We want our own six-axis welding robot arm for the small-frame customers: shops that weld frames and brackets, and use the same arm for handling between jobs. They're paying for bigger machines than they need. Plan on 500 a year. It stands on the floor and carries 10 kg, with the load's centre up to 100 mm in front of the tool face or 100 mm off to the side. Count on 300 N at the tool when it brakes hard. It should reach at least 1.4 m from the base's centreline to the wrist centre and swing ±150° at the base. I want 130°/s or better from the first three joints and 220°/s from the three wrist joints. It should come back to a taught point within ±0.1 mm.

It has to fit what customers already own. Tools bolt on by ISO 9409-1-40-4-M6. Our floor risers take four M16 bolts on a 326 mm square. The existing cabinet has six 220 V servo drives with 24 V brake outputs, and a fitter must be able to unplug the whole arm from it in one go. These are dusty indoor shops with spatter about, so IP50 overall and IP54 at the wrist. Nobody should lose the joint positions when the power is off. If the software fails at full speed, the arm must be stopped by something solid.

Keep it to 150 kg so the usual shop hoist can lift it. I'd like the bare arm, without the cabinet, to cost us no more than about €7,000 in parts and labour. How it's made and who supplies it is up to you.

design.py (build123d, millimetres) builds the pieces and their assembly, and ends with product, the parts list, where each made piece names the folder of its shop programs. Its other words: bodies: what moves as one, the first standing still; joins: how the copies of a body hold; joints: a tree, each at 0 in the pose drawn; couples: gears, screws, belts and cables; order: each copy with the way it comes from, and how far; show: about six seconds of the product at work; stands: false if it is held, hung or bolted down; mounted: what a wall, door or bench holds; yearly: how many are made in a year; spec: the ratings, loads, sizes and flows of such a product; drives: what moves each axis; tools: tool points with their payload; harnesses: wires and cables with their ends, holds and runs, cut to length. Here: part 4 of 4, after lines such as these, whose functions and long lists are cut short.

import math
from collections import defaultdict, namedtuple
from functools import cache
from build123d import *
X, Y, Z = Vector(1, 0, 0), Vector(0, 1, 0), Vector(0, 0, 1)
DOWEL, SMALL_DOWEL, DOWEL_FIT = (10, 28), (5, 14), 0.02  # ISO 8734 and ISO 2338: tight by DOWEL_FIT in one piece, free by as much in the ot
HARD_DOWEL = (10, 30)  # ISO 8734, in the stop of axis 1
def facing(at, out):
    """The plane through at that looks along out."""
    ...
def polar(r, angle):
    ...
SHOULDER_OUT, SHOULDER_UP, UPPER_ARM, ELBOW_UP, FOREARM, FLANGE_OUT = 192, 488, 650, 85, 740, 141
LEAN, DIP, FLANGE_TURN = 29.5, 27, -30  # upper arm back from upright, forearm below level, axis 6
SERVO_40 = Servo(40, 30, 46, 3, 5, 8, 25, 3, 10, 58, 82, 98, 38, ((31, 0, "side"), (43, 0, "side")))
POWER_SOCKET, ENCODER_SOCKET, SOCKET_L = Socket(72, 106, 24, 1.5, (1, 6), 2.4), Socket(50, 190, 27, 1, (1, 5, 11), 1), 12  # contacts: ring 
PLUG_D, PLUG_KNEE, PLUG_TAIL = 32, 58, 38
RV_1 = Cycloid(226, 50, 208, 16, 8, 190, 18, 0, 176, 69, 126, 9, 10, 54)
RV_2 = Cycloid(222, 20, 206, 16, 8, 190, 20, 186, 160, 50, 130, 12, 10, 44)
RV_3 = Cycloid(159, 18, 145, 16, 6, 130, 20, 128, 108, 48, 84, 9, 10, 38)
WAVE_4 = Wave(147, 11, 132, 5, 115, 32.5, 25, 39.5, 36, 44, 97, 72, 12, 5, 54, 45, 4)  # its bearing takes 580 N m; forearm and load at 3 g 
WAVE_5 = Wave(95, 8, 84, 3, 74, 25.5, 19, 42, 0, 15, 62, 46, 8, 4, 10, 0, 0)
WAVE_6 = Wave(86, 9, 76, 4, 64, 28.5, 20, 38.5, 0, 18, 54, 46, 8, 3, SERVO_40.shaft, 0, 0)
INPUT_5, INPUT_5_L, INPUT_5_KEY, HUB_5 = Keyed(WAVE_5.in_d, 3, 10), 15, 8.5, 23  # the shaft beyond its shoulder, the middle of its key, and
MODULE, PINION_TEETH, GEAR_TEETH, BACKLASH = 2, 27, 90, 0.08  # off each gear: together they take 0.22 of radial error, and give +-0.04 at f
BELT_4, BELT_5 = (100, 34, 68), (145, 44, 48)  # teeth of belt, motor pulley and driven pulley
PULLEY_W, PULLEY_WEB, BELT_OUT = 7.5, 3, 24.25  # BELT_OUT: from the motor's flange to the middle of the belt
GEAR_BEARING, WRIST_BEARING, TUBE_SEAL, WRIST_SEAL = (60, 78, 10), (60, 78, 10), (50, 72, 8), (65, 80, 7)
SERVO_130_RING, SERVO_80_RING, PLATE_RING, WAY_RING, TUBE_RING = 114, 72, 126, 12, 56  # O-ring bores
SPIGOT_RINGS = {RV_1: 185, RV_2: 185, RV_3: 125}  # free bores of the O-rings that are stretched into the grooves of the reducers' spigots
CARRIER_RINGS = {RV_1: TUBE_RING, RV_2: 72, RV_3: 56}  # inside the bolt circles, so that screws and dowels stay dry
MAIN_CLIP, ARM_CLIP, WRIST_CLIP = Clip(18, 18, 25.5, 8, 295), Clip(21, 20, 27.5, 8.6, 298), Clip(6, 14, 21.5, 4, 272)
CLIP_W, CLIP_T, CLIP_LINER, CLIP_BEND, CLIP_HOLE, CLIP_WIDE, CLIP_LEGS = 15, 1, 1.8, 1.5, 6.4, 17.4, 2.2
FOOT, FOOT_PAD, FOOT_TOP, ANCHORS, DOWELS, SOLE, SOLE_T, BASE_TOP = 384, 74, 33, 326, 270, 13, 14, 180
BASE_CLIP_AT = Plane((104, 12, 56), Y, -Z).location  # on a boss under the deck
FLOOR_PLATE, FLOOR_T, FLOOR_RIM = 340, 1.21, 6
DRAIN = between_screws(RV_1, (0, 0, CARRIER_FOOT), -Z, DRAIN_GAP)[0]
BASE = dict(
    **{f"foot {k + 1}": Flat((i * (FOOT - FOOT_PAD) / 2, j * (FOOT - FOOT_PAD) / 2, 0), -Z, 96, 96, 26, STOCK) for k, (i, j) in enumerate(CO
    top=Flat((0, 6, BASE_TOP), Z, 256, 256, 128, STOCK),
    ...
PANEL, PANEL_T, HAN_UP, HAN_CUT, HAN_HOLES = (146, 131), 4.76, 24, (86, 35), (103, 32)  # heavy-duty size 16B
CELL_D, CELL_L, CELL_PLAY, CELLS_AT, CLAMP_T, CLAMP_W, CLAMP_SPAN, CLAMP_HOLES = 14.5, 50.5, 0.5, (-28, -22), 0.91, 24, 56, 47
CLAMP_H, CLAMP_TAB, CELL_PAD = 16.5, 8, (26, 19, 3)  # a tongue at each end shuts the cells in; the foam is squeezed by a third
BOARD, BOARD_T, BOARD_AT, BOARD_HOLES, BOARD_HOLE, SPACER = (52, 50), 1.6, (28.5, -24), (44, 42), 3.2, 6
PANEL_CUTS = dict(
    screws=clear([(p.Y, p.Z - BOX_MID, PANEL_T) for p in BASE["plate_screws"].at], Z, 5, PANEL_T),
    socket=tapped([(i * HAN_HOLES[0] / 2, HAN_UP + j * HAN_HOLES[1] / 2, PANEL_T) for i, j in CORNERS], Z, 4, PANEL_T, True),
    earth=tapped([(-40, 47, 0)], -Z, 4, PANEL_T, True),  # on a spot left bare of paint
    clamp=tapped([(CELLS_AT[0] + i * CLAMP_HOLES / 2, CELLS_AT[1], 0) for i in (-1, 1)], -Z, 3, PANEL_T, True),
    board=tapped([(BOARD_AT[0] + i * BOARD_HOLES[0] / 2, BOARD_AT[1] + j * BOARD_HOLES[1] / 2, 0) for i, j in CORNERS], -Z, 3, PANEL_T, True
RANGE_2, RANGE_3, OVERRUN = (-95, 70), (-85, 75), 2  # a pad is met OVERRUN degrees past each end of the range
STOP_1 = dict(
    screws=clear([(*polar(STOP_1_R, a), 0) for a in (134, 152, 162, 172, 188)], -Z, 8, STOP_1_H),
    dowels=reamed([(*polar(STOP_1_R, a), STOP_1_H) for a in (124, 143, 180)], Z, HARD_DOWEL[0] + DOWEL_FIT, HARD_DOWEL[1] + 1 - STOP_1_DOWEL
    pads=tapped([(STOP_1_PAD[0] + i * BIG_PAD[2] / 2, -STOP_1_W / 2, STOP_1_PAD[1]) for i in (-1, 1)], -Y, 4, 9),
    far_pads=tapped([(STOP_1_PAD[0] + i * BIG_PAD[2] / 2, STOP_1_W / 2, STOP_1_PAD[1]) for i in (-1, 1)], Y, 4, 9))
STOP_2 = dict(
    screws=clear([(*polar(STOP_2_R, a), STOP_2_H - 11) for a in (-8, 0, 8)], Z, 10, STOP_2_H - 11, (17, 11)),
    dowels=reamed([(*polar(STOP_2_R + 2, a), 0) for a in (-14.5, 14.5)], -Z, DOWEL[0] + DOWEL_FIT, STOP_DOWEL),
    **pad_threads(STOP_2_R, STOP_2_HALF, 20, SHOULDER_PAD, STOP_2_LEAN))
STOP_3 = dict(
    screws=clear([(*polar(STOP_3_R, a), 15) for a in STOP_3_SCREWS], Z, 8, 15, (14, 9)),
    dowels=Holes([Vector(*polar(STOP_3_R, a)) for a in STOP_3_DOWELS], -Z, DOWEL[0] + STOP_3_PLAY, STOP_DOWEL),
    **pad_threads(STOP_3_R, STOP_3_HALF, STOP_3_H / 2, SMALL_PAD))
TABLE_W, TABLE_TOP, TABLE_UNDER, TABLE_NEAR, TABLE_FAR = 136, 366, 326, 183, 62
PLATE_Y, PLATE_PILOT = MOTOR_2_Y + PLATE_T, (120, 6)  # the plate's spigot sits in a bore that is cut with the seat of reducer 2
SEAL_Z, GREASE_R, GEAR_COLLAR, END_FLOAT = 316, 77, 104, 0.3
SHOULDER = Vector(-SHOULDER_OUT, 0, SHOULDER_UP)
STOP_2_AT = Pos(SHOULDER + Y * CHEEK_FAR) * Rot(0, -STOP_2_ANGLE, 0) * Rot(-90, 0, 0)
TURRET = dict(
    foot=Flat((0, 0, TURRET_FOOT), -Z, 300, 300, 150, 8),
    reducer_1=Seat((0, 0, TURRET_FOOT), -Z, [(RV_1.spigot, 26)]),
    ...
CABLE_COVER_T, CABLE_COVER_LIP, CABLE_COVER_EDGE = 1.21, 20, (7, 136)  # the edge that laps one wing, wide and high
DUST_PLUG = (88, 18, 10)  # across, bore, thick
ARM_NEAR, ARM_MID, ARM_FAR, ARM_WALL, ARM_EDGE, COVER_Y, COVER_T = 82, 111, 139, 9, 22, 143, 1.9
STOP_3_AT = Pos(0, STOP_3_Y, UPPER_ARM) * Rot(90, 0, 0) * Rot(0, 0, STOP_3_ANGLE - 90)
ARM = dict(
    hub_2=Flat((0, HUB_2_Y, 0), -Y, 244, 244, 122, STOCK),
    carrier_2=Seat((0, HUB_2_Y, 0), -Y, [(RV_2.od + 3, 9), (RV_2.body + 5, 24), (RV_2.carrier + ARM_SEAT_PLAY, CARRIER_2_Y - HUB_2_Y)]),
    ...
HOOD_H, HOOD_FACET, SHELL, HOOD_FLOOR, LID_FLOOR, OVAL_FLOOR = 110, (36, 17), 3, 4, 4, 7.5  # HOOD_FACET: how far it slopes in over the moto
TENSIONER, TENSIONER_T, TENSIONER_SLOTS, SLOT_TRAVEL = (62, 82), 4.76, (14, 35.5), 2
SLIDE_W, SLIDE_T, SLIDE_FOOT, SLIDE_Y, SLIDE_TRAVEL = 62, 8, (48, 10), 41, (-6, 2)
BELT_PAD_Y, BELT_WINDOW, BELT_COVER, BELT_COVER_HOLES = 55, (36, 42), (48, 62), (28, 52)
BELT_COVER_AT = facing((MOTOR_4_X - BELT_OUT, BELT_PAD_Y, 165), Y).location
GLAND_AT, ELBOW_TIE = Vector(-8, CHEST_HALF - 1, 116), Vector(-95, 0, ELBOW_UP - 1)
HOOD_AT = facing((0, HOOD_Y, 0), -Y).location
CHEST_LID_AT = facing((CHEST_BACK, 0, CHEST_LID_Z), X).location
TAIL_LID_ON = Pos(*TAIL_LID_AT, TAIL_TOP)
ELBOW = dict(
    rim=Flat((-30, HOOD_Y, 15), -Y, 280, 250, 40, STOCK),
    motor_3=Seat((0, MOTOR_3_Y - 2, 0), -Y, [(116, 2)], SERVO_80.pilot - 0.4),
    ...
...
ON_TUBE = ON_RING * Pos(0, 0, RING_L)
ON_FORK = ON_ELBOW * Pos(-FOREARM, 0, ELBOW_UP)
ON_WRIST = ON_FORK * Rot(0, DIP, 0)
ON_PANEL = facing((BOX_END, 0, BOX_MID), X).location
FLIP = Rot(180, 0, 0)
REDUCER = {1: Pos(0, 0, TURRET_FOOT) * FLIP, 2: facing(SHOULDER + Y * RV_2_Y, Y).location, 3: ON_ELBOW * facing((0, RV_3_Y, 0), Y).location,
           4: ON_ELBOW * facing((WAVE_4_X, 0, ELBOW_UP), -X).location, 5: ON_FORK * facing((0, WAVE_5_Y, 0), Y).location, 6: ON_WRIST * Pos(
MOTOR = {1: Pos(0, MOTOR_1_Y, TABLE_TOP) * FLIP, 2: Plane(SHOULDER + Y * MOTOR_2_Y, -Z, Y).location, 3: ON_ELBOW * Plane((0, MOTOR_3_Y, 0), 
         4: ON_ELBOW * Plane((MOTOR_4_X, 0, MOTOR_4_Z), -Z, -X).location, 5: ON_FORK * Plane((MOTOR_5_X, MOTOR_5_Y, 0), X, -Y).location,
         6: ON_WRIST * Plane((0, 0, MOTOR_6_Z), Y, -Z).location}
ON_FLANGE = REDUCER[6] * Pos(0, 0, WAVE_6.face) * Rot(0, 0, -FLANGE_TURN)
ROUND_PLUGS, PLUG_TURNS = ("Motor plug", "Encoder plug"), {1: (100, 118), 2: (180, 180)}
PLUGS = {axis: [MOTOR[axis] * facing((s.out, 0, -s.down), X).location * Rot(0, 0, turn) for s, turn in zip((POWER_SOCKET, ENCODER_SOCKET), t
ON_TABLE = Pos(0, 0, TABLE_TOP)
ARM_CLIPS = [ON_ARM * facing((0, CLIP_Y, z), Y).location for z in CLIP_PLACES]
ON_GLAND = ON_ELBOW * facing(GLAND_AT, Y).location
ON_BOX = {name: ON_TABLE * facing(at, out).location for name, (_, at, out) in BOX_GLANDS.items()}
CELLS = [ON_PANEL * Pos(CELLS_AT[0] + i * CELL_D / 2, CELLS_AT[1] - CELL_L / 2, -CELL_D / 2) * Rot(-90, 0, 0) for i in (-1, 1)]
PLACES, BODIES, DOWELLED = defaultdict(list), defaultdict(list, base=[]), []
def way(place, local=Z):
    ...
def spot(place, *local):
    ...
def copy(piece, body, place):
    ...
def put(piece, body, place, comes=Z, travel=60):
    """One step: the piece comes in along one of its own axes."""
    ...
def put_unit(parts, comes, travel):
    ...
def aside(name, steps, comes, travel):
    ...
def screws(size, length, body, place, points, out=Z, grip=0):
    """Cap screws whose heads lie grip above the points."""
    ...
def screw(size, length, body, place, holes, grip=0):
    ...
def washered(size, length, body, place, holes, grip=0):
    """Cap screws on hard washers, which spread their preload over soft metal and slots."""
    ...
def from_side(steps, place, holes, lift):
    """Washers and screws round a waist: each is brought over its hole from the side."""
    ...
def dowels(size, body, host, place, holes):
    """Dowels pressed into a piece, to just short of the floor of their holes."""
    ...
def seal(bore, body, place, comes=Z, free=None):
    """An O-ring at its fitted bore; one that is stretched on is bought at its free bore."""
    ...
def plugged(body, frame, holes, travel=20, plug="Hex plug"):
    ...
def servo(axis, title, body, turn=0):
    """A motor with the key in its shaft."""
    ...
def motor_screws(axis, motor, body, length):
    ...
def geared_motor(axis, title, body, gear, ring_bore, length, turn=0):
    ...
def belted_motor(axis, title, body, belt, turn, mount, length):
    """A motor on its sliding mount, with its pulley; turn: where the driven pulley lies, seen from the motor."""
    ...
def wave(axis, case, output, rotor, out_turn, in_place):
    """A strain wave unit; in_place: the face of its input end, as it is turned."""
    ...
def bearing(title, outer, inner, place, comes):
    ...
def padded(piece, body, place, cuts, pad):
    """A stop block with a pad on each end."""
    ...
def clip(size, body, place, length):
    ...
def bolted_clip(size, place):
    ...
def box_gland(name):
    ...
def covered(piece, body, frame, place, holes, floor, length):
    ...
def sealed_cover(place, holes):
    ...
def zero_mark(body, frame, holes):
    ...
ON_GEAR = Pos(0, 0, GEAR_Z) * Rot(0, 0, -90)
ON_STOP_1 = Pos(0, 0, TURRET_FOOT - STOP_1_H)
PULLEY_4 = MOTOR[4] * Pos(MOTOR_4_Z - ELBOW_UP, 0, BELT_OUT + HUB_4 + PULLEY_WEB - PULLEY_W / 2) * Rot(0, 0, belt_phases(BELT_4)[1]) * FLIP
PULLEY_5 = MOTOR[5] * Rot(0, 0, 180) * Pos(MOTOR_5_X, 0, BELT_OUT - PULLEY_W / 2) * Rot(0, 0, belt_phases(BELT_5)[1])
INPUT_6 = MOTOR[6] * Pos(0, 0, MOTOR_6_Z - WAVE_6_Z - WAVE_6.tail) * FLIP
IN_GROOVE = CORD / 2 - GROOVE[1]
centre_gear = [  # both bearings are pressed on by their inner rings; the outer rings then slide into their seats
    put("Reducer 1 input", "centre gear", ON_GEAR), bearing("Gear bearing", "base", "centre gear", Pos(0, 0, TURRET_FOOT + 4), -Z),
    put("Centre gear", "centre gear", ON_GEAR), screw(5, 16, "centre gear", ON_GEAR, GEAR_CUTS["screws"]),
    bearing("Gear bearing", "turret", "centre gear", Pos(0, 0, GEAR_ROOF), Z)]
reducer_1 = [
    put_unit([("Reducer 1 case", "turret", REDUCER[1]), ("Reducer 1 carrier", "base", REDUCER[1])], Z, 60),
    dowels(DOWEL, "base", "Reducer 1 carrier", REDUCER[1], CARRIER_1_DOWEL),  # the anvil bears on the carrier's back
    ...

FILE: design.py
turret = [
    put("Turret", "turret", WORLD), put("Tube seal", "turret", Pos(0, 0, SEAL_Z), -Z, 90),
    *aside("reducer 1", reducer_1, [0, 0, -1], 100), *washered(8, 65, "turret", WORLD, TURRET["reducer_1_screws"], RV_1.flange),
    dowels(HARD_DOWEL, "turret", "Turret", WORLD, TURRET["stop_1_dowels"]), dowels(DOWEL, "turret", "Turret", WORLD, TURRET["stop_2_dowels"]),
    *aside("stop 1", padded("Turret stop", "turret", ON_STOP_1, STOP_1, "Large pad"), [0, 0, -1], 40), *washered(8, 55, "turret", ON_STOP_1, STOP_1["screws"]),
    *aside("stop 2", padded("Shoulder stop", "turret", STOP_2_AT, STOP_2, "Shoulder pad"), [0, 1, 0], 40), screw(10, 45, "turret", STOP_2_AT, STOP_2["screws"])]
ON_PLATE = facing(SHOULDER + Y * PLATE_Y, -Y).location
upper_arm = [put("Upper arm", "upper arm", ON_ARM), *[dowels(DOWEL, "upper arm", "Upper arm", ON_ARM, ARM[name]) for name in ("dowel_2", "dowel_3", "stop_dowel")]]
shoulder = [
    *geared_motor(1, "Main motor", "turret", "Pinion", SERVO_130_RING, 30, 90),
    *aside("reducer 2", [put_unit([("Reducer 2 case", "turret", REDUCER[2]), ("Reducer 2 carrier", "upper arm", REDUCER[2] * Rot(0, 0, LEAN))], Z, 60),
                         seal(spigot_ring(RV_2), "turret", REDUCER[2] * Pos(0, 0, -6), -Z, SPIGOT_RINGS[RV_2]),
                         seal(CARRIER_RINGS[RV_2], "upper arm", REDUCER[2] * Pos(0, 0, RV_2.face + IN_GROOVE))], [0, 1, 0], 60),
    screw(8, 35, "turret", WORLD, TURRET["reducer_2_screws"], RV_2.flange),
    *aside("upper arm", upper_arm, [0, 1, 0], 70), *washered(10, 35, "upper arm", ON_ARM, ARM["screws_2"]),
    seal(PLATE_RING, "turret", ON_PLATE * Pos(0, 0, IN_GROOVE)), seal(WAY_RING, "turret", ON_PLATE * Pos(0, GREASE_R, IN_GROOVE)),
    put("Motor plate", "turret", ON_PLATE, Z, 70), *geared_motor(2, "Main motor", "turret", "Reducer 2 input", SERVO_130_RING, 35),
    *plugged("turret", ON_PLATE, MOTOR_PLATE_CUTS["grease"]), *plugged("turret", WORLD, TURRET["grease"]), *plugged("turret", WORLD, TURRET["vent"]),
    *aside("stop 3", padded("Elbow stop", "upper arm", ON_ARM * STOP_3_AT, STOP_3, "Small pad"), [0, -1, 0], 40), screw(8, 30, "upper arm", ON_ARM * STOP_3_AT, STOP_3["screws"])]

elbow = [
    put("Elbow housing", "elbow", ON_ELBOW),
    *aside("reducer 3", [put_unit([("Reducer 3 case", "elbow", REDUCER[3]), ("Reducer 3 carrier", "upper arm", REDUCER[3] * Rot(0, 0, LEAN + DIP))], Z, 60),
                         seal(spigot_ring(RV_3), "elbow", REDUCER[3] * Pos(0, 0, -6), -Z, SPIGOT_RINGS[RV_3]),
                         seal(CARRIER_RINGS[RV_3], "upper arm", REDUCER[3] * Pos(0, 0, RV_3.face + IN_GROOVE))], [0, 1, 0], 80),
    screw(6, 30, "elbow", ON_ELBOW, ELBOW["reducer_3_screws"], RV_3.flange),
    *geared_motor(3, "Elbow motor", "elbow", "Reducer 3 input", SERVO_80_RING, 20),
    *aside("reducer 4", [wave(4, "elbow", "forearm", "input 4", 0, PULLEY_4), put("Roll pulley", "input 4", PULLEY_4, Z, 30),
                         screws(WAVE_4.in_screw, 8, "input 4", PULLEY_4, ROLL_PULLEY_CUTS["screws"].at, Z, PULLEY_WEB)], way(REDUCER[4]), 90),
    screw(5, 20, "elbow", ON_ELBOW, ELBOW["reducer_4_screws"], WAVE_4.flange),
    *belted_motor(4, "Roll", "elbow", BELT_4, 0, put("Motor slide", "elbow", MOTOR[4], Z, 40), 16), *washered(5, 25, "elbow", MOTOR[4], SLIDE_CUTS["foot"], BELT_PAD_Y - SLIDE_Y),
    *covered("Belt cover", "elbow", ON_ELBOW, BELT_COVER_AT, ELBOW["belt_cover"], COVER_T, 8),
    *aside("ring", [put("Forearm ring", "forearm", ON_RING), dowels(SMALL_DOWEL, "forearm", "Forearm ring", ON_RING, RING_CUTS["dowel"])], way(ON_RING), 60),
    *washered(5, 20, "forearm", ON_RING, RING_CUTS["screws"]),
    put("Cable sleeve", "forearm", ON_RING, Z, 130), screw(3, 10, "forearm", ON_RING, SLEEVE_CUTS["screws"]),
    put("Conduit gland", "elbow", ON_GLAND, Z, 20), *plugged("elbow", ON_ELBOW, ELBOW["plug"], plug="Grease plug"), *plugged("elbow", ON_ELBOW, ELBOW["outlet"], plug="Grease plug"),
    *zero_mark("elbow", ON_ELBOW, ELBOW["zero"])]
drive_6 = [
    put("Wrist plate", "wrist", ON_WRIST), *zero_mark("wrist", ON_WRIST, PLATE_6["zero"]),
    wave(6, "wrist", "flange", "rotor 6", -FLANGE_TURN, INPUT_6),
    screw(4, 16, "wrist", ON_WRIST, PLATE_6["reducer_6_screws"], WAVE_6.flange),
    *aside("motor 6", servo(6, "Flange motor", "wrist"), way(MOTOR[6], -Z), 40), *motor_screws(6, SERVO_40, "wrist", 12)]
ON_CUP = ON_FORK * facing((0, CUP_Y, 0), -Y).location
ON_HUB = ON_FORK * facing((0, HUB_Y, 0), Y).location
ON_BEARING = ON_FORK * facing((0, BEARING_Y, 0), Y).location
ON_FINGER = ON_WRIST * facing((0, FINGER_Y, 0), Y).location
reducer_5 = [
    wave(5, "forearm", "wrist", "input 5", DIP, PULLEY_5 * Pos(0, 0, INPUT_5_L)),
    put("Key 3x10", "input 5", PULLEY_5 * Plane((INPUT_5.shaft / 2 - 0.6 * INPUT_5.key, 0, INPUT_5_KEY), Z, X).location, Z, 15), put("Pitch pulley", "input 5", PULLEY_5, Z, 30),
    put("Set screw", "input 5", PULLEY_5 * facing((INPUT_5.shaft / 2 + 0.4 * INPUT_5.key + SET_SCREW_L, 0, PITCH_PULLEY_CUTS["set_screw"].at[0].Z), X).location, Z, 15)]
wrist = [
    put("Fork", "forearm", ON_FORK), dowels(SMALL_DOWEL, "forearm", "Fork", ON_FORK, FORK["neck_dowel"]),
    put("Wrist body", "wrist", ON_WRIST, -Z, 160),
    put("Reducer cup", "forearm", ON_CUP), screw(3, 12, "forearm", ON_CUP, CUP_CUTS["screws"]),
    *aside("reducer 5", reducer_5, [0, -1, 0], 70),
    screw(3, 16, "forearm", ON_CUP, CUP_CUTS["reducer"], WAVE_5.flange),
    screw(4, 16, "wrist", ON_WRIST, WRIST["output_screws"]._replace(out=Y), WRIST_WALL),
    put("Tie finger", "wrist", ON_FINGER, Z, 70), screw(3, 8, "wrist", ON_WRIST, WRIST["finger"], FINGER_T),
    bearing("Wrist bearing", "wrist", "forearm", ON_BEARING, Z), put("Wrist seal", "wrist", ON_BEARING * Pos(0, 0, WRIST_BEARING[2] + 0.5)),
    put("Support hub", "forearm", ON_HUB), screw(4, 12, "forearm", ON_HUB, HUB_CUTS["screws"]),
    *aside("drive 6", drive_6, way(ON_WRIST, -Z), 150), screw(5, 20, "wrist", ON_WRIST, PLATE_6["screws"]),
    put("Tool flange", "flange", ON_FLANGE), screw(3, 20, "flange", ON_FLANGE, FLANGE_CUTS["screws"]),
    *belted_motor(5, "Pitch", "forearm", BELT_5, 180, put("Tension plate", "forearm", MOTOR[5] * Pos(0, 0, TENSIONER_T) * FLIP, -Z, 40), 12),
    *washered(4, 12, "forearm", ON_FORK, FORK["motor_5_screws"], TENSIONER_T),
    put("Lead drum", "wrist", ON_FINGER, Z, 35), screw(3, 8, "wrist", ON_FINGER, COIL_SCREW), *clip(WRIST_CLIP, "forearm", ON_FORK * WRIST_CLIP_AT, 12),
    *zero_mark("forearm", ON_FORK, FORK["zero"]), screw(5, 6, "forearm", ON_FORK, FORK["mount"]),
    put("Forearm tube", "forearm", ON_TUBE, -Z, 30), *washered(5, 20, "forearm", ON_FORK, FORK["neck_screws"], NECK_FLANGE)]
ON_BOARD = ON_PANEL * Pos(*BOARD_AT, -SPACER) * Rot(0, 180, 0)
panel = [
    put("Connector plate", "base", ON_PANEL), put("Base socket", "base", ON_PANEL * Pos(0, HAN_UP, PANEL_T)), screw(4, 8, "base", ON_PANEL, PANEL_CUTS["socket"], 4),
    screw(4, 5, "base", ON_PANEL, PANEL_CUTS["earth"], 0.8),
    *[put("Cell", "base", place, Y, 20) for place in CELLS],
    *aside("cell clamp", [put("Cell clamp", "base", ON_PANEL * Pos(*CELLS_AT) * FLIP), put("Cell pad", "base", ON_PANEL * Pos(*CELLS_AT, -CLAMP_H), Z, 20)], [-1, 0, 0], 20),
    screw(3, 5, "base", ON_PANEL, PANEL_CUTS["clamp"], CLAMP_T),
    put_unit([("Spacer", "base", ON_PANEL * Pos(p) * FLIP) for p in PANEL_CUTS["board"].at], Z, 10),
    put("Encoder board", "base", ON_BOARD, Z, 20), screw(3, 12, "base", ON_PANEL, PANEL_CUTS["board"], SPACER + BOARD_T)]
ORDER = [
    put("Base", "base", WORLD), seal(WAY_RING, "base", Pos(DRAIN + Z * IN_GROOVE)), *plugged("base", WORLD, BASE["drain"]),
    *aside("turret", turret, [0, 0, 1], 80), screw(10, 35, "base", WORLD, BASE["carrier_screws"]),
    *shoulder,
    *aside("elbow", elbow, [0, -1, 0], 60), *washered(10, 35, "upper arm", ON_ARM, ARM["screws_3"]),
    *plugged("upper arm", ON_ARM, ARM["grease_2"], 70, "Grease plug"), *plugged("upper arm", ON_ARM, ARM["grease_3"], 70, "Grease plug"),
    *aside("wrist", wrist, way(ON_TUBE), 40), *from_side(washered(6, 40, "forearm", ON_TUBE, FOREARM_TUBE["root_screws"]), ON_TUBE, FOREARM_TUBE["root_screws"], 70),
    put("Dust plug", "turret", Pos(0, 0, TABLE_TOP - 1 - DUST_PLUG[2]), Z, 12),
    *aside("bracket", [put("Cable bracket", "turret", ON_TABLE), *bolted_clip(MAIN_CLIP, ON_TABLE * MAIN_CLIP_AT), *bolted_clip(ARM_CLIP, ON_TABLE * LOOP_CLIP_AT),
                       *[step for name in BOX_GLANDS if name != "arm" for step in box_gland(name)]], [0, 0, 1], 30),
    screw(6, 12, "turret", ON_TABLE, BRACKET_CUTS["screws"]), *box_gland("arm"),
    *[step for place in ARM_CLIPS for step in clip(ARM_CLIP, "upper arm", place, 12)],
    *[put(plug, "turret", place, Z, 14) for axis in (1, 2) for plug, place in zip(ROUND_PLUGS, PLUGS[axis])],
    *clip(MAIN_CLIP, "base", BASE_CLIP_AT, 12),
    *aside("panel", panel, [1, 0, 0], 60), screw(5, 12, "base", ON_PANEL, PANEL_CUTS["screws"]),
    {"put": [copy("Cable cover", "turret", ON_TABLE)], "path": [[0, 0, CABLE_COVER_LIP + 2], [90, 0, 0]]}, *[screw(4, 5, "turret", ON_TABLE, holes) for holes in CABLE_COVER_CUTS.values()],
    *covered("Floor plate", "base", WORLD, facing((0, 0, SOLE), -Z).location, BASE["floor"], FLOOR_T, 8),
    *covered("Shoulder cover", "upper arm", ON_ARM, facing((0, COVER_Y, 0), Y).location, ARM["cover_2"], COVER_T, 8),
    *covered("Elbow cover", "upper arm", ON_ARM, facing((0, COVER_Y, UPPER_ARM), Y).location, ARM["cover_3"], COVER_T, 8),
    *covered("Hood", "elbow", ON_ELBOW, HOOD_AT, ELBOW["hood"], HOOD_FLOOR, 12),
    *covered("Elbow lid", "elbow", ON_ELBOW, CHEST_LID_AT, ELBOW["chest_lid"], LID_FLOOR, 12),
    *covered("Tail lid", "elbow", ON_ELBOW, TAIL_LID_ON, ELBOW["tail_lid"], LID_FLOOR, 12),
    *sealed_cover(OVAL_AT[0], FORK["near_cover"]), *sealed_cover(OVAL_AT[1], FORK["far_cover"])]


# ================================================================ wiring
def encoder_nets(axis):
    return [f"E{axis}_{line}" for line in ("5V", "0V", "SDP", "SDN")] + ["VBAT", "GND", "SCREEN"]


ENCODER_LINES = [net for axis in (1, 3, 5, 6, 4, 2) for net in encoder_nets(axis)[:4]] + ["SCREEN"]
PHASES = {1: (1.5, 7.5, 0.8), 2: (1.5, 7.5, 0.8), 3: (1.5, 4.5, 0.5), 4: (0.5, 2.5, 0.35), 5: (0.34, 1.5, 0.35), 6: (0.34, 1, 0.3)}  # mm2, motor amps, brake amps
POWER_PLUGS = {3: "Mega-Fit 2x3", 4: "Mini-Fit 2x3", 5: "Micro-Fit 2x3", 6: "Micro-Fit 2x3"}  # 20, 9 and 5 A a contact, for peaks of 13.5, 7.5, 4.5 and 3 A
BRAKE_ORDER = (3, 1, 2, 4, 5, 6)  # in the base socket
SMALL_MOTORS = {3: "Elbow motor", 4: "Roll motor", 5: "Pitch motor", 6: "Flange motor"}


def round_plug(axis, k):
    return {"on": f"Main motor stator-{axis}", "drawn": f"{ROUND_PLUGS[k]}-{axis}", "by": f"M23 {sum((POWER_SOCKET, ENCODER_SOCKET)[k].contacts)}", "at": spot(PLUGS[axis][k], PLUG_TAIL, 0, PLUG_KNEE),
            "out": way(PLUGS[axis][k], X), "keyed": "numbered sleeves", "fitted_in_place": True}


def small_plug(axis, title, k):
    at, out = socket_mouth(SERVOS[title][0], k)
    return {"on": f"{title} stator-1", "by": (POWER_PLUGS[axis], "CLIK-Mate 8")[k], "at": spot(MOTOR[axis], *at), "out": way(MOTOR[axis], out), "row": way(MOTOR[axis], Y)}


def clipped(size, k, place):
    return {"by": f"Clip liner {size.d}-{k}", "at": spot(place, 0, 0, size.d / 2 + CLIP_LINER + CLIP_T), "along": way(place, Y)}


def box_hold(name, k):
    gland = BOX_GLANDS[name][0]
    return {"by": f"{GLANDS[gland][0]}-{k}", "at": spot(ON_BOX[name], 0, 0, 7), "along": way(ON_BOX[name])}


def jacket_end(axis):
    """Inside the cable box the jacket ends, and the cores go down through axis 1 loose."""
    return {"by": "strip", "body": "turret", "at": spot(ON_BOX[f"power {axis}"], 0, 0, -24), "along": way(ON_BOX[f"power {axis}"])}


def motor_ends(*axes):
    return {f"{kind} {axis}": small_plug(axis, SMALL_MOTORS[axis], k) if axis in SMALL_MOTORS else round_plug(axis, k) for axis in axes for k, kind in enumerate(("power", "encoder"))}


def pins(plug, before=0):
    return [f"{plug}.{before + k}" for k in range(1, 7)]


def socket_pins(axis):
    """Contacts 1 to 8 bear 40 A and 9 to 28 bear 16 A, among them those of brake 3 with its thick wires; the 4 A contacts from 29 on have only wires to 0.25 mm2."""
    return pins("socket", 4 * axis - 4)[:4] + pins("socket", 24 + 2 * BRAKE_ORDER.index(axis))[:2]


def motor_lines(axis):
    """Phases, earth and brake: net, size, colour and amps; motor 3's plug crimps no thin wire."""
    size, amps, brake = PHASES[axis]
    lines = [("U", "red", amps), ("V", "white", amps), ("W", "black", amps), ("PE", "green-yellow", 0), ("BKP", "brown", brake), ("BKN", "blue", brake)]
    return [("PE" if line == "PE" else f"M{axis}_{line}", 0.25 if "BK" in line and axis != 3 else size, colour, load) for line, colour, load in lines]


def motor_wires(axis, start, end):
    return [[net, a, b, f"{size} mm2 PTFE flex 600 V {colour}", load] for (net, size, colour, load), a, b in zip(motor_lines(axis), start, end)]


def motor_cable(axis):
    """The jacketed stretch from the cable box to a motor's plug."""
    return {"kind": "4x1.5 + 2x0.25 PUR robot cable 600 V", "d": 8.5, "from": f"jacket {axis}", "to": f"power {axis}",
            "cores": [[net, str(pin), str(pin), f"{colour} {size} mm2", load] for pin, (net, size, colour, load) in enumerate(motor_lines(axis), 1)]}


def encoder_cable(axis, start, end):
    """Three twisted pairs and the screen's drain wire."""
    cores = zip(encoder_nets(axis), ("red", "black", "blue", "violet", "brown", "grey", "white"), (0.12, 0.12, 0.02, 0.02, 0.001, 0.001, 0))
    return {"kind": "7x0.08 screened robot cable", "from": start[0], "to": end[0],
            "cores": [[net, str(start[1] + pin), str(end[1] + pin), colour, amps] for pin, (net, colour, amps) in enumerate(cores, 1)]}


def encoder_pairs(axis, start, end):
    """The same pairs without a common jacket, for the tight bends and twists of the wrist; the data pair has its own screen and drain wire."""
    cable = encoder_cable(axis, start, end)
    plain, screened = ("2x0.08 PTFE twisted pair robot cable", 1.6), ("3x0.08 screened PTFE twisted pair robot cable", 2.1)
    return [cable | {"kind": kind, "d": d, "cores": [cable["cores"][k] for k in cores]} for (kind, d), cores in ((plain, (0, 1)), (screened, (2, 3, 6)), (plain, (4, 5)))]


def arm_end(kind, axis):
    """Where the arm's harness ends for an axis: at the motor, or at the plugs under the hood where the wrist parts from it."""
    return (f"{kind} {axis}", 0) if axis < 5 else (f"wrist {kind}", (axis - 5) * (6 if kind == "power" else 8))


def wrist_plugs(out, mate):
    return {f"wrist {kind}": {"on": "Elbow housing-1", "by": by, "at": spot(ON_ELBOW, *at), "out": way(ON_ELBOW, out), "row": way(ON_ELBOW * Rot(0, 14, 0), X), "mates": f"{mate}.wrist {kind}", "after": "@panel"}
            for kind, by, at in (("power", "Micro-Fit 2x6", (-74, -70, 93)), ("encoder", "DF11 16", (-52, -70, 87)))}


def braided(*via):
    return {"via": list(via), "cover": "braid"}


COIL = [spot(ON_FINGER, *polar(r, COIL_TIE[0] - 70 * k), COIL_TIE[1] + 2 * k) for k, r in enumerate((25, 33, 38, 39, 36), 1)]
HARNESSES = [{
    "name": "Arm", "after": "Clip liner 18-2",
    "ends": {"socket": {"on": "Connector plate-1", "drawn": "Base socket-1", "by": "heavy-duty 65", "amps": 16, "fitted_in_place": True,
                        "at": spot(ON_PANEL, 0, HAN_UP, PANEL_T - HAN_DEEP), "out": [-1, 0, 0]},
             "earth": {"on": "Screw M4x5-1", "by": "ring M4", "at": spot(ON_PANEL, *PANEL_CUTS["earth"].at[0]), "out": [0, 1, 0], "row": [-1, 0, 0]},
             "lines": {"board": "Encoder board-1", "ref": "J7"},
             **{f"board {axis}": {"board": "Encoder board-1", "ref": f"J{axis}", "keyed": "numbered sleeves"} for axis in PHASES},
             **{f"jacket {axis}": jacket_end(axis) for axis in (1, 2)}, **motor_ends(1, 2, 3, 4), **wrist_plugs(-Y, "Wrist")},
    "holds": {"base": clipped(MAIN_CLIP, 2, BASE_CLIP_AT), "turret": clipped(MAIN_CLIP, 1, ON_TABLE * MAIN_CLIP_AT), "loop": clipped(ARM_CLIP, 1, ON_TABLE * LOOP_CLIP_AT),
              **{f"arm {k}": clipped(ARM_CLIP, k + 1, place) for k, place in enumerate(ARM_CLIPS, 1)},
              **{f"{kind} gland {axis}": box_hold(f"{kind} {axis}", axis) for kind in ("power", "encoder") for axis in (1, 2)}, "box": box_hold("arm", 2),
              "gland": {"by": "Conduit gland-1", "at": spot(ON_GLAND, 0, 0, 7), "along": way(ON_GLAND)}},
    "runs": [["socket", 192, [180, 25, 45], "base"], ["socket", 55, "lines"], ["socket", 56, "earth"], *[[f"board {axis}", 188, [175, -22, 74 - 5 * axis], "base"] for axis in PHASES],
             ["base", 505, [40, 5, 46], [3, 0, 85], [0, 0, 170], [0, 0, 330], "turret"],  # loose, so that each wire twists by itself
             ["turret", 70, "jacket 1"], ["jacket 1", 31, "power gland 1", 195, "power 1"],
             ["turret", 100, "encoder gland 1", 160, [124, -20, 490], "encoder 1"],
             ["turret", 115, [16, -12, 480], [32, -26, 450], "jacket 2"], ["jacket 2", 31, "power gland 2", 210, [-76, -62, 410], [-106, -120, 366], "power 2"],
             ["turret", 230, [28, -8, 492], [56, -20, 455], [32, -31, 405], "encoder gland 2", 270, [-72, -60, 394], [-88, -150, 388], [-108, -204, 382], "encoder 2"],
             ["turret", 160, [18, -14, 492], [44, -18, 468], "box"],
             {"via": ["box", 165, "loop", 535, [-100, 175, 338], [-205, 182, 420], "arm 1", 122.4, "arm 2", 122.4, "arm 3", 435, spot(ON_ARM, -50, 190, 660), "gland"], "cover": "conduit 16"},
             braided("gland", 230, spot(ON_ELBOW, -25, -10, 105), spot(ON_ELBOW, -42, -60, 60), "power 3"),
             ["gland", 265, spot(ON_ELBOW, -30, -10, 103), spot(ON_ELBOW, -52, -55, 52), "encoder 3"],
             ["gland", 75, "power 4"], ["gland", 95, "encoder 4"],
             braided("gland", 275, spot(ON_ELBOW, -10, -12, 104), spot(ON_ELBOW, -3, -60, 66), spot(ON_ELBOW, -35, -138, 78), "wrist power"),
             ["gland", 255, spot(ON_ELBOW, -20, -10, 104), spot(ON_ELBOW, -16, -60, 58), spot(ON_ELBOW, -30, -115, 68), "wrist encoder"]],
    "wires": [*[wire for axis in PHASES for wire in motor_wires(axis, socket_pins(axis), pins(*arm_end("power" if axis in SMALL_MOTORS else "jacket", axis)))],
              *[[net, f"socket.{39 + pin}", f"lines.{pin}", "0.14 mm2 white", 0.12] for pin, net in enumerate(ENCODER_LINES, 1)],
              ["PE", "socket.65", "earth.1", "1.5 mm2 green-yellow"]],
    "cables": [encoder_cable(axis, (f"board {axis}", 0), arm_end("encoder", axis)) for axis in PHASES] + [motor_cable(axis) for axis in (1, 2)]
}, {
    "name": "Wrist", "after": "Pitch belt-1",
    "ends": motor_ends(5, 6) | wrist_plugs(Y, "Arm"),
    "holds": {"elbow": {"tie": "Elbow housing-1", "at": spot(ON_ELBOW, *ELBOW_TIE), "along": way(ON_ELBOW, X), "after": "@panel"},
              "neck": {"tie": "Fork-1", "at": spot(ON_FORK, *TIE_AT), "along": way(ON_FORK, X)},
              "pocket": clipped(WRIST_CLIP, 1, ON_FORK * WRIST_CLIP_AT),
              "wrist": {"tie": "Lead drum-1", "at": spot(ON_FINGER, *polar(COIL_D / 2 + 3.2, COIL_TIE[0]), COIL_TIE[1]), "along": way(ON_FINGER, Vector(*polar(1, COIL_TIE[0] + 90)))}},
    "runs": [["wrist power", 78, "elbow"], ["wrist encoder", 90, "elbow"],
             ["elbow", 426, spot(ON_ELBOW, -130, 0, ELBOW_UP), spot(ON_ELBOW, -225, 0, ELBOW_UP), "neck"],  # loose, as through axis 1
             *[["neck", 145, *[spot(ON_FORK, x, y, z) for x, y in ((190, 30), (184, 64), (166, 84))], f"{kind} 5"] for kind, z in (("power", -14), ("encoder", 4))],
             ["neck", 190, *[spot(ON_FORK, *p) for p in ((190, 26, -12), (176, 62, -28), (140, 78, -34))], "pocket"],
             braided("wrist", 260, *COIL, "pocket"), *[["wrist", length, spot(ON_FINGER, -6, 14, 38), f"{kind} 6"] for kind, length in (("power", 55), ("encoder", 65))]],
    "wires": [wire for axis in (5, 6) for wire in motor_wires(axis, pins(*arm_end("power", axis)), pins(f"power {axis}"))],
    "cables": [pair for axis in (5, 6) for pair in encoder_pairs(axis, arm_end("encoder", axis), (f"encoder {axis}", 0))]}]
HARNESSES += [{"name": f"Cell lead {k}", "after": "Encoder board-1",
               "ends": {"cell": {"on": f"Cell-{k}", "by": "lead", "at": spot(place, 0, 0, 0), "out": [-1, 0, 0]},
                        "plug": {"board": "Encoder board-1", "ref": f"J{7 + k}", "keyed": "either cell suits either socket"}},
               "runs": [["cell", 125 - 25 * k, "plug"]],
               "wires": [[f"CELL{k}", "cell.1", "plug.1", "AWG26 red", 0.001], ["GND", "cell.2", "plug.2", "AWG26 black", 0.001]]} for k, place in enumerate(CELLS, 1)]

def copies(piece):
    return [place * MAKERS[piece]() for place in PLACES[piece]]


if __name__ == "__main__":
    assembly = Compound(children=[
        *copies("Base"),  # Base
        *copies("Turret"),  # Turret
        *copies("Upper arm"),  # Upper arm
        *copies("Elbow housing"),  # Elbow housing
        *copies("Forearm tube"),  # Forearm tube
        *copies("Fork"),  # Fork
        *copies("Wrist body"),  # Wrist body
        *copies("Hood"),  # Hood
        *copies("Wrist cover"),  # Wrist cover
        *copies("Elbow lid"),  # Elbow lid
        *copies("Tail lid"),  # Tail lid
        *copies("Large pad"),  # Large pad
        *copies("Shoulder pad"),  # Shoulder pad
        *copies("Small pad"),  # Small pad
        *copies("Cable tube"),  # Cable tube
        *copies("Motor plate"),  # Motor plate
        *copies("Centre gear"),  # Centre gear
        *copies("Pinion"),  # Pinion
        *copies("Forearm ring"),  # Forearm ring
        *copies("Cable sleeve"),  # Cable sleeve
        *copies("Roll pulley"),  # Roll pulley
        *copies("Pitch pulley"),  # Pitch pulley
        *copies("Support hub"),  # Support hub
        *copies("Reducer cup"),  # Reducer cup
        *copies("Wrist plate"),  # Wrist plate
        *copies("Motor slide"),  # Motor slide
        *copies("Tool flange"),  # Tool flange
        *copies("Turret stop"),  # Turret stop
        *copies("Shoulder stop"),  # Shoulder stop
        *copies("Elbow stop"),  # Elbow stop
        *copies("Shoulder cover"),  # Shoulder cover
        *copies("Elbow cover"),  # Elbow cover
        *copies("Belt cover"),  # Belt cover
        *copies("Tie finger"),  # Tie finger
        *copies("Lead drum"),  # Lead drum
        *copies("Floor plate"),  # Floor plate
        *copies("Wrist gasket"),  # Wrist gasket
        *copies("Dust plug"),  # Dust plug
        *copies("Connector plate"),  # Connector plate
        *copies("Tension plate"),  # Tension plate
        *copies("Zero plate"),  # Zero plate
        *copies("Cable bracket"),  # Cable bracket
        *copies("Cable cover"),  # Cable cover
        *copies("Cell clamp"),  # Cell clamp
        *copies("Encoder board"),  # Encoder board
        *copies("Main motor stator"),  # Main motor stator
        *copies("Main motor rotor"),  # Main motor rotor
        *copies("Main motor brake"),  # Main motor brake
        *copies("Main motor encoder"),  # Main motor encoder
        *copies("Key 6x25"),  # Key 6x25
        *copies("Elbow motor stator"),  # Elbow motor stator
        *copies("Elbow motor rotor"),  # Elbow motor rotor
        *copies("Elbow motor brake"),  # Elbow motor brake
        *copies("Elbow motor encoder"),  # Elbow motor encoder
        *copies("Key 6x20"),  # Key 6x20
        *copies("Roll motor stator"),  # Roll motor stator
        *copies("Roll motor rotor"),  # Roll motor rotor
        *copies("Roll motor brake"),  # Roll motor brake
        *copies("Roll motor encoder"),  # Roll motor encoder
        *copies("Key 5x20"),  # Key 5x20
        *copies("Pitch motor stator"),  # Pitch motor stator
        *copies("Pitch motor rotor"),  # Pitch motor rotor
        *copies("Pitch motor brake"),  # Pitch motor brake
        *copies("Pitch motor encoder"),  # Pitch motor encoder
        *copies("Flange motor stator"),  # Flange motor stator
        *copies("Flange motor rotor"),  # Flange motor rotor
        *copies("Flange motor brake"),  # Flange motor brake
        *copies("Flange motor encoder"),  # Flange motor encoder
        *copies("Key 3x10"),  # Key 3x10
        *copies("Reducer 1 case"),  # Reducer 1 case
        *copies("Reducer 1 carrier"),  # Reducer 1 carrier
        *copies("Reducer 1 input"),  # Reducer 1 input
        *copies("Reducer 2 case"),  # Reducer 2 case
        *copies("Reducer 2 carrier"),  # Reducer 2 carrier
        *copies("Reducer 2 input"),  # Reducer 2 input
        *copies("Reducer 3 case"),  # Reducer 3 case
        *copies("Reducer 3 carrier"),  # Reducer 3 carrier
        *copies("Reducer 3 input"),  # Reducer 3 input
        *copies("Reducer 4 case"),  # Reducer 4 case
        *copies("Reducer 4 output"),  # Reducer 4 output
        *copies("Reducer 4 input"),  # Reducer 4 input
        *copies("Reducer 5 case"),  # Reducer 5 case
        *copies("Reducer 5 output"),  # Reducer 5 output
        *copies("Reducer 5 input"),  # Reducer 5 input
        *copies("Reducer 6 case"),  # Reducer 6 case
        *copies("Reducer 6 output"),  # Reducer 6 output
        *copies("Reducer 6 input"),  # Reducer 6 input
        *copies("Roll belt"),  # Roll belt
        *copies("Roll drive pulley"),  # Roll drive pulley
        *copies("Pitch belt"),  # Pitch belt
        *copies("Pitch drive pulley"),  # Pitch drive pulley
        *copies("Gear bearing outer ring"),  # Gear bearing outer ring
        *copies("Gear bearing inner ring"),  # Gear bearing inner ring
        *copies("Wrist bearing outer ring"),  # Wrist bearing outer ring
        *copies("Wrist bearing inner ring"),  # Wrist bearing inner ring
        *copies("Tube seal"),  # Tube seal
        *copies("Wrist seal"),  # Wrist seal
        *copies("Clip band 18"),  # Clip band 18
        *copies("Clip liner 18"),  # Clip liner 18
        *copies("Clip band 21"),  # Clip band 21
        *copies("Clip liner 21"),  # Clip liner 21
        *copies("Clip band 6"),  # Clip band 6
        *copies("Clip liner 6"),  # Clip liner 6
        *copies("Motor plug"),  # Motor plug
        *copies("Encoder plug"),  # Encoder plug
        *copies("Motor cable gland"),  # Motor cable gland
        *copies("Motor cable gland nut"),  # Motor cable gland nut
        *copies("Encoder cable gland"),  # Encoder cable gland
        *copies("Encoder cable gland nut"),  # Encoder cable gland nut
        *copies("Grease plug"),  # Grease plug
        *copies("Hex plug"),  # Hex plug
        *copies("Sealing ring"),  # Sealing ring
        *copies("Conduit gland"),  # Conduit gland
        *copies("Conduit gland nut"),  # Conduit gland nut
        *copies("Base socket"),  # Base socket
        *copies("Cell"),  # Cell
        *copies("Cell pad"),  # Cell pad
        *copies("Spacer"),  # Spacer
        *copies("Pad sleeve"),  # Pad sleeve
        *copies("Washer"),  # Washer
        *copies("Pad screw"),  # Pad screw
        *copies("Screw M5x6"),  # Screw M5x6
        *copies("Set screw"),  # Set screw
        *copies("Lock nut"),  # Lock nut
        *copies("Screw M5x16"),  # Screw M5x16
        *copies("O-ring 186.8x2"),  # O-ring 186.8x2
        *copies("O-ring 56x2"),  # O-ring 56x2
        *copies("Screw M4x10"),  # Screw M4x10
        *copies("Washer M8"),  # Washer M8
        *copies("Screw M8x65"),  # Screw M8x65
        *copies("Dowel 10x28"),  # Dowel 10x28
        *copies("Dowel 10x30"),  # Dowel 10x30
        *copies("Screw M8x55"),  # Screw M8x55
        *copies("Screw M10x45"),  # Screw M10x45
        *copies("O-ring 114x2"),  # O-ring 114x2
        *copies("Screw M6x30"),  # Screw M6x30
        *copies("Screw M8x30"),  # Screw M8x30
        *copies("O-ring 72x2"),  # O-ring 72x2
        *copies("Screw M8x35"),  # Screw M8x35
        *copies("Washer M10"),  # Washer M10
        *copies("Screw M10x35"),  # Screw M10x35
        *copies("O-ring 126x2"),  # O-ring 126x2
        *copies("O-ring 12x2"),  # O-ring 12x2
        *copies("O-ring 126.8x2"),  # O-ring 126.8x2
        *copies("Screw M6x20"),  # Screw M6x20
        *copies("Screw M4x8"),  # Screw M4x8
        *copies("Screw M5x20"),  # Screw M5x20
        *copies("Washer M5"),  # Washer M5
        *copies("Screw M5x25"),  # Screw M5x25
        *copies("Dowel 5x14"),  # Dowel 5x14
        *copies("Screw M3x10"),  # Screw M3x10
        *copies("Screw M3x6"),  # Screw M3x6
        *copies("Screw M3x8"),  # Screw M3x8
        *copies("Screw M4x16"),  # Screw M4x16
        *copies("Screw M3x12"),  # Screw M3x12
        *copies("Screw M3x16"),  # Screw M3x16
        *copies("Screw M4x12"),  # Screw M4x12
        *copies("Screw M3x20"),  # Screw M3x20
        *copies("Screw M5x12"),  # Screw M5x12
        *copies("Washer M4"),  # Washer M4
        *copies("Screw M4x5"),  # Screw M4x5
        *copies("Screw M3x5"),  # Screw M3x5
        *copies("Washer M6"),  # Washer M6
        *copies("Screw M6x40"),  # Screw M6x40
        *copies("Screw M6x14"),  # Screw M6x14
        *copies("Screw M6x12"),  # Screw M6x12
    ])


def hinge(name, on, moves, place, axis=Z, limits=None, pose=0):
    return {"name": name, "type": "hinge", "on": on, "moves": moves, "at": spot(place, 0, 0, 0), "axis": way(place, axis)} | ({"range": [v - pose for v in limits]} if limits else {})


def reduces(rotor, axis, ratio, slow):
    return {"follows": rotor, "drive": f"axis {axis}", "ratio": ratio, "between": [f"Reducer {axis} input-1", f"Reducer {axis} {slow}-1"], "unit": True}


def drive(axis, title, k, rated, peak, speed):
    return {"joint": f"axis {axis}", "by": [f"{title} stator-{k}", f"{title} rotor-{k}"], "rated": rated, "peak": peak, "speed": speed, "brake": True}


product = {
    "name": "Six-axis robot arm, 10 kg",
    "yearly": 500,
    "pieces": PIECES,
    "bodies": dict(BODIES),
    "joins": [["Cell pad-1", "Cell clamp-1", "glue"], ["Dust plug-1", "Turret-1", "press"],
              ["Tube seal-1", "Turret-1", "press"], ["Wrist seal-1", "Wrist body-1", "press"],
              ["Gear bearing inner ring-1", "Reducer 1 input-1", "press"], ["Gear bearing inner ring-2", "Reducer 1 input-1", "press"],
              ["Wrist bearing outer ring-1", "Wrist body-1", "press"], *DOWELLED],
    "joints": [hinge("axis 1", "base", "turret", REDUCER[1], -Z, (-165, 165)),
               hinge("axis 2", "turret", "upper arm", REDUCER[2], Z, RANGE_2, LEAN),
               hinge("axis 3", "upper arm", "elbow", REDUCER[3], -Z, RANGE_3, LEAN + DIP),  # plus folds the forearm down
               hinge("axis 4", "elbow", "forearm", REDUCER[4], Z, (-180, 180)),
               hinge("axis 5", "forearm", "wrist", ON_FORK, Y, (-115, 115), DIP - 90),
               hinge("axis 6", "wrist", "flange", REDUCER[6], -Z, (-360, 360), FLANGE_TURN),
               hinge("centre gear", "turret", "centre gear", ON_GEAR),
               hinge("input 4", "elbow", "input 4", REDUCER[4]), hinge("input 5", "forearm", "input 5", REDUCER[5]),
               *[hinge(f"rotor {axis}", on, f"rotor {axis}", MOTOR[axis], -Z if axis in (1, 5, 6) else Z)
                 for axis, on in enumerate(("turret", "turret", "elbow", "elbow", "forearm", "wrist"), 1)]],
    "couples": [reduces("centre gear", 1, -32.54, "carrier"),  # counted against the case, on which motor 1 rides
                {"follows": "rotor 1", "drive": "centre gear", "ratio": -GEAR_TEETH / PINION_TEETH, "between": ["Pinion-1", "Centre gear-1"]},
                reduces("rotor 2", 2, 121, "carrier"), reduces("rotor 3", 3, 105, "carrier"),
                reduces("input 4", 4, -50, "output"), reduces("input 5", 5, -80, "output"), reduces("rotor 6", 6, -80, "output"),
                {"follows": "rotor 4", "drive": "input 4", "between": ["Roll drive pulley-1", "Roll pulley-1"], "belt": "Roll belt-1"},
                {"follows": "rotor 5", "drive": "input 5", "between": ["Pitch drive pulley-1", "Pitch pulley-1"], "belt": "Pitch belt-1"}],
    # Torques: the motor's, times the ratio and 80% (cycloidal), and no more than the reducer or the belt bears
    # The strain wave units drag about 0.85, 0.15 and 0.1 N m at their inputs and pass 85% of the rest: their motors give 68, 36 and 15 N m
    "drives": [drive(1, "Main motor", 1, 490, 1225, 163), drive(2, "Main motor", 2, 690, 1960, 148), drive(3, "Elbow motor", 1, 268, 800, 223),
               drive(4, "Roll motor", 1, 39, 98, 250), drive(5, "Pitch motor", 1, 36, 96, 270), drive(6, "Flange motor", 1, 11, 33, 337)],
    "tools": [{"on": "Tool flange-1", "at": spot(ON_FLANGE, 0, 0, TOOL_FACE), "payload_kg": 10}],
    "order": ORDER,
    # The cabinet, which is left out, holds six servo drives, the 24 V brake supply and the stop circuit that cuts both; all comes in at the base socket.
    # Motors: U, V, W and earth from each drive, 220 V; 7.5, 7.5, 4.5, 2.5, 1.5 and 1 A, three times that at peak.
    # Brakes: 24 V from each drive's brake output, 3.1 A in all; they close without current.
    # Encoders: 5 V, 0.12 A and a serial pair from each drive, over the encoder board, which adds 3.6 V from the cells.
    "harnesses": HARNESSES,
    "show": [{"move": {"axis 1": -40, "axis 2": -35, "axis 3": -40, "axis 4": 0, "axis 5": 20, "axis 6": 0}, "seconds": 1.3},
             {"move": {"axis 1": -30, "axis 2": -62, "axis 3": -52, "axis 4": -35, "axis 5": 10, "axis 6": -150}, "seconds": 1.1},
             {"move": {"axis 1": 0, "axis 2": -52, "axis 3": -35, "axis 4": 0, "axis 5": 17, "axis 6": 40}, "seconds": 1.1, "steady": True},
             {"move": {"axis 1": 30, "axis 2": -62, "axis 3": -52, "axis 4": 35, "axis 5": 10, "axis 6": 230}, "seconds": 1.1, "steady": True},
             {"move": {"axis 1": 45, "axis 2": -25, "axis 3": -85, "axis 4": 90, "axis 5": 70, "axis 6": 100}, "seconds": 1.2},
             {"move": {f"axis {k}": 0 for k in range(1, 7)}, "seconds": 1.3}],
    "stands": False,
    "mounted": ["Base-1"],
    "spec": {"grams": 150000, "mates": [["Tool flange-1", "PCD 40"]],
             "loads": [{"on": "Tool flange-1", "newtons": 300}],  # the payload at 3 g
             "ip": 50},  # the wrist alone is IP54
}
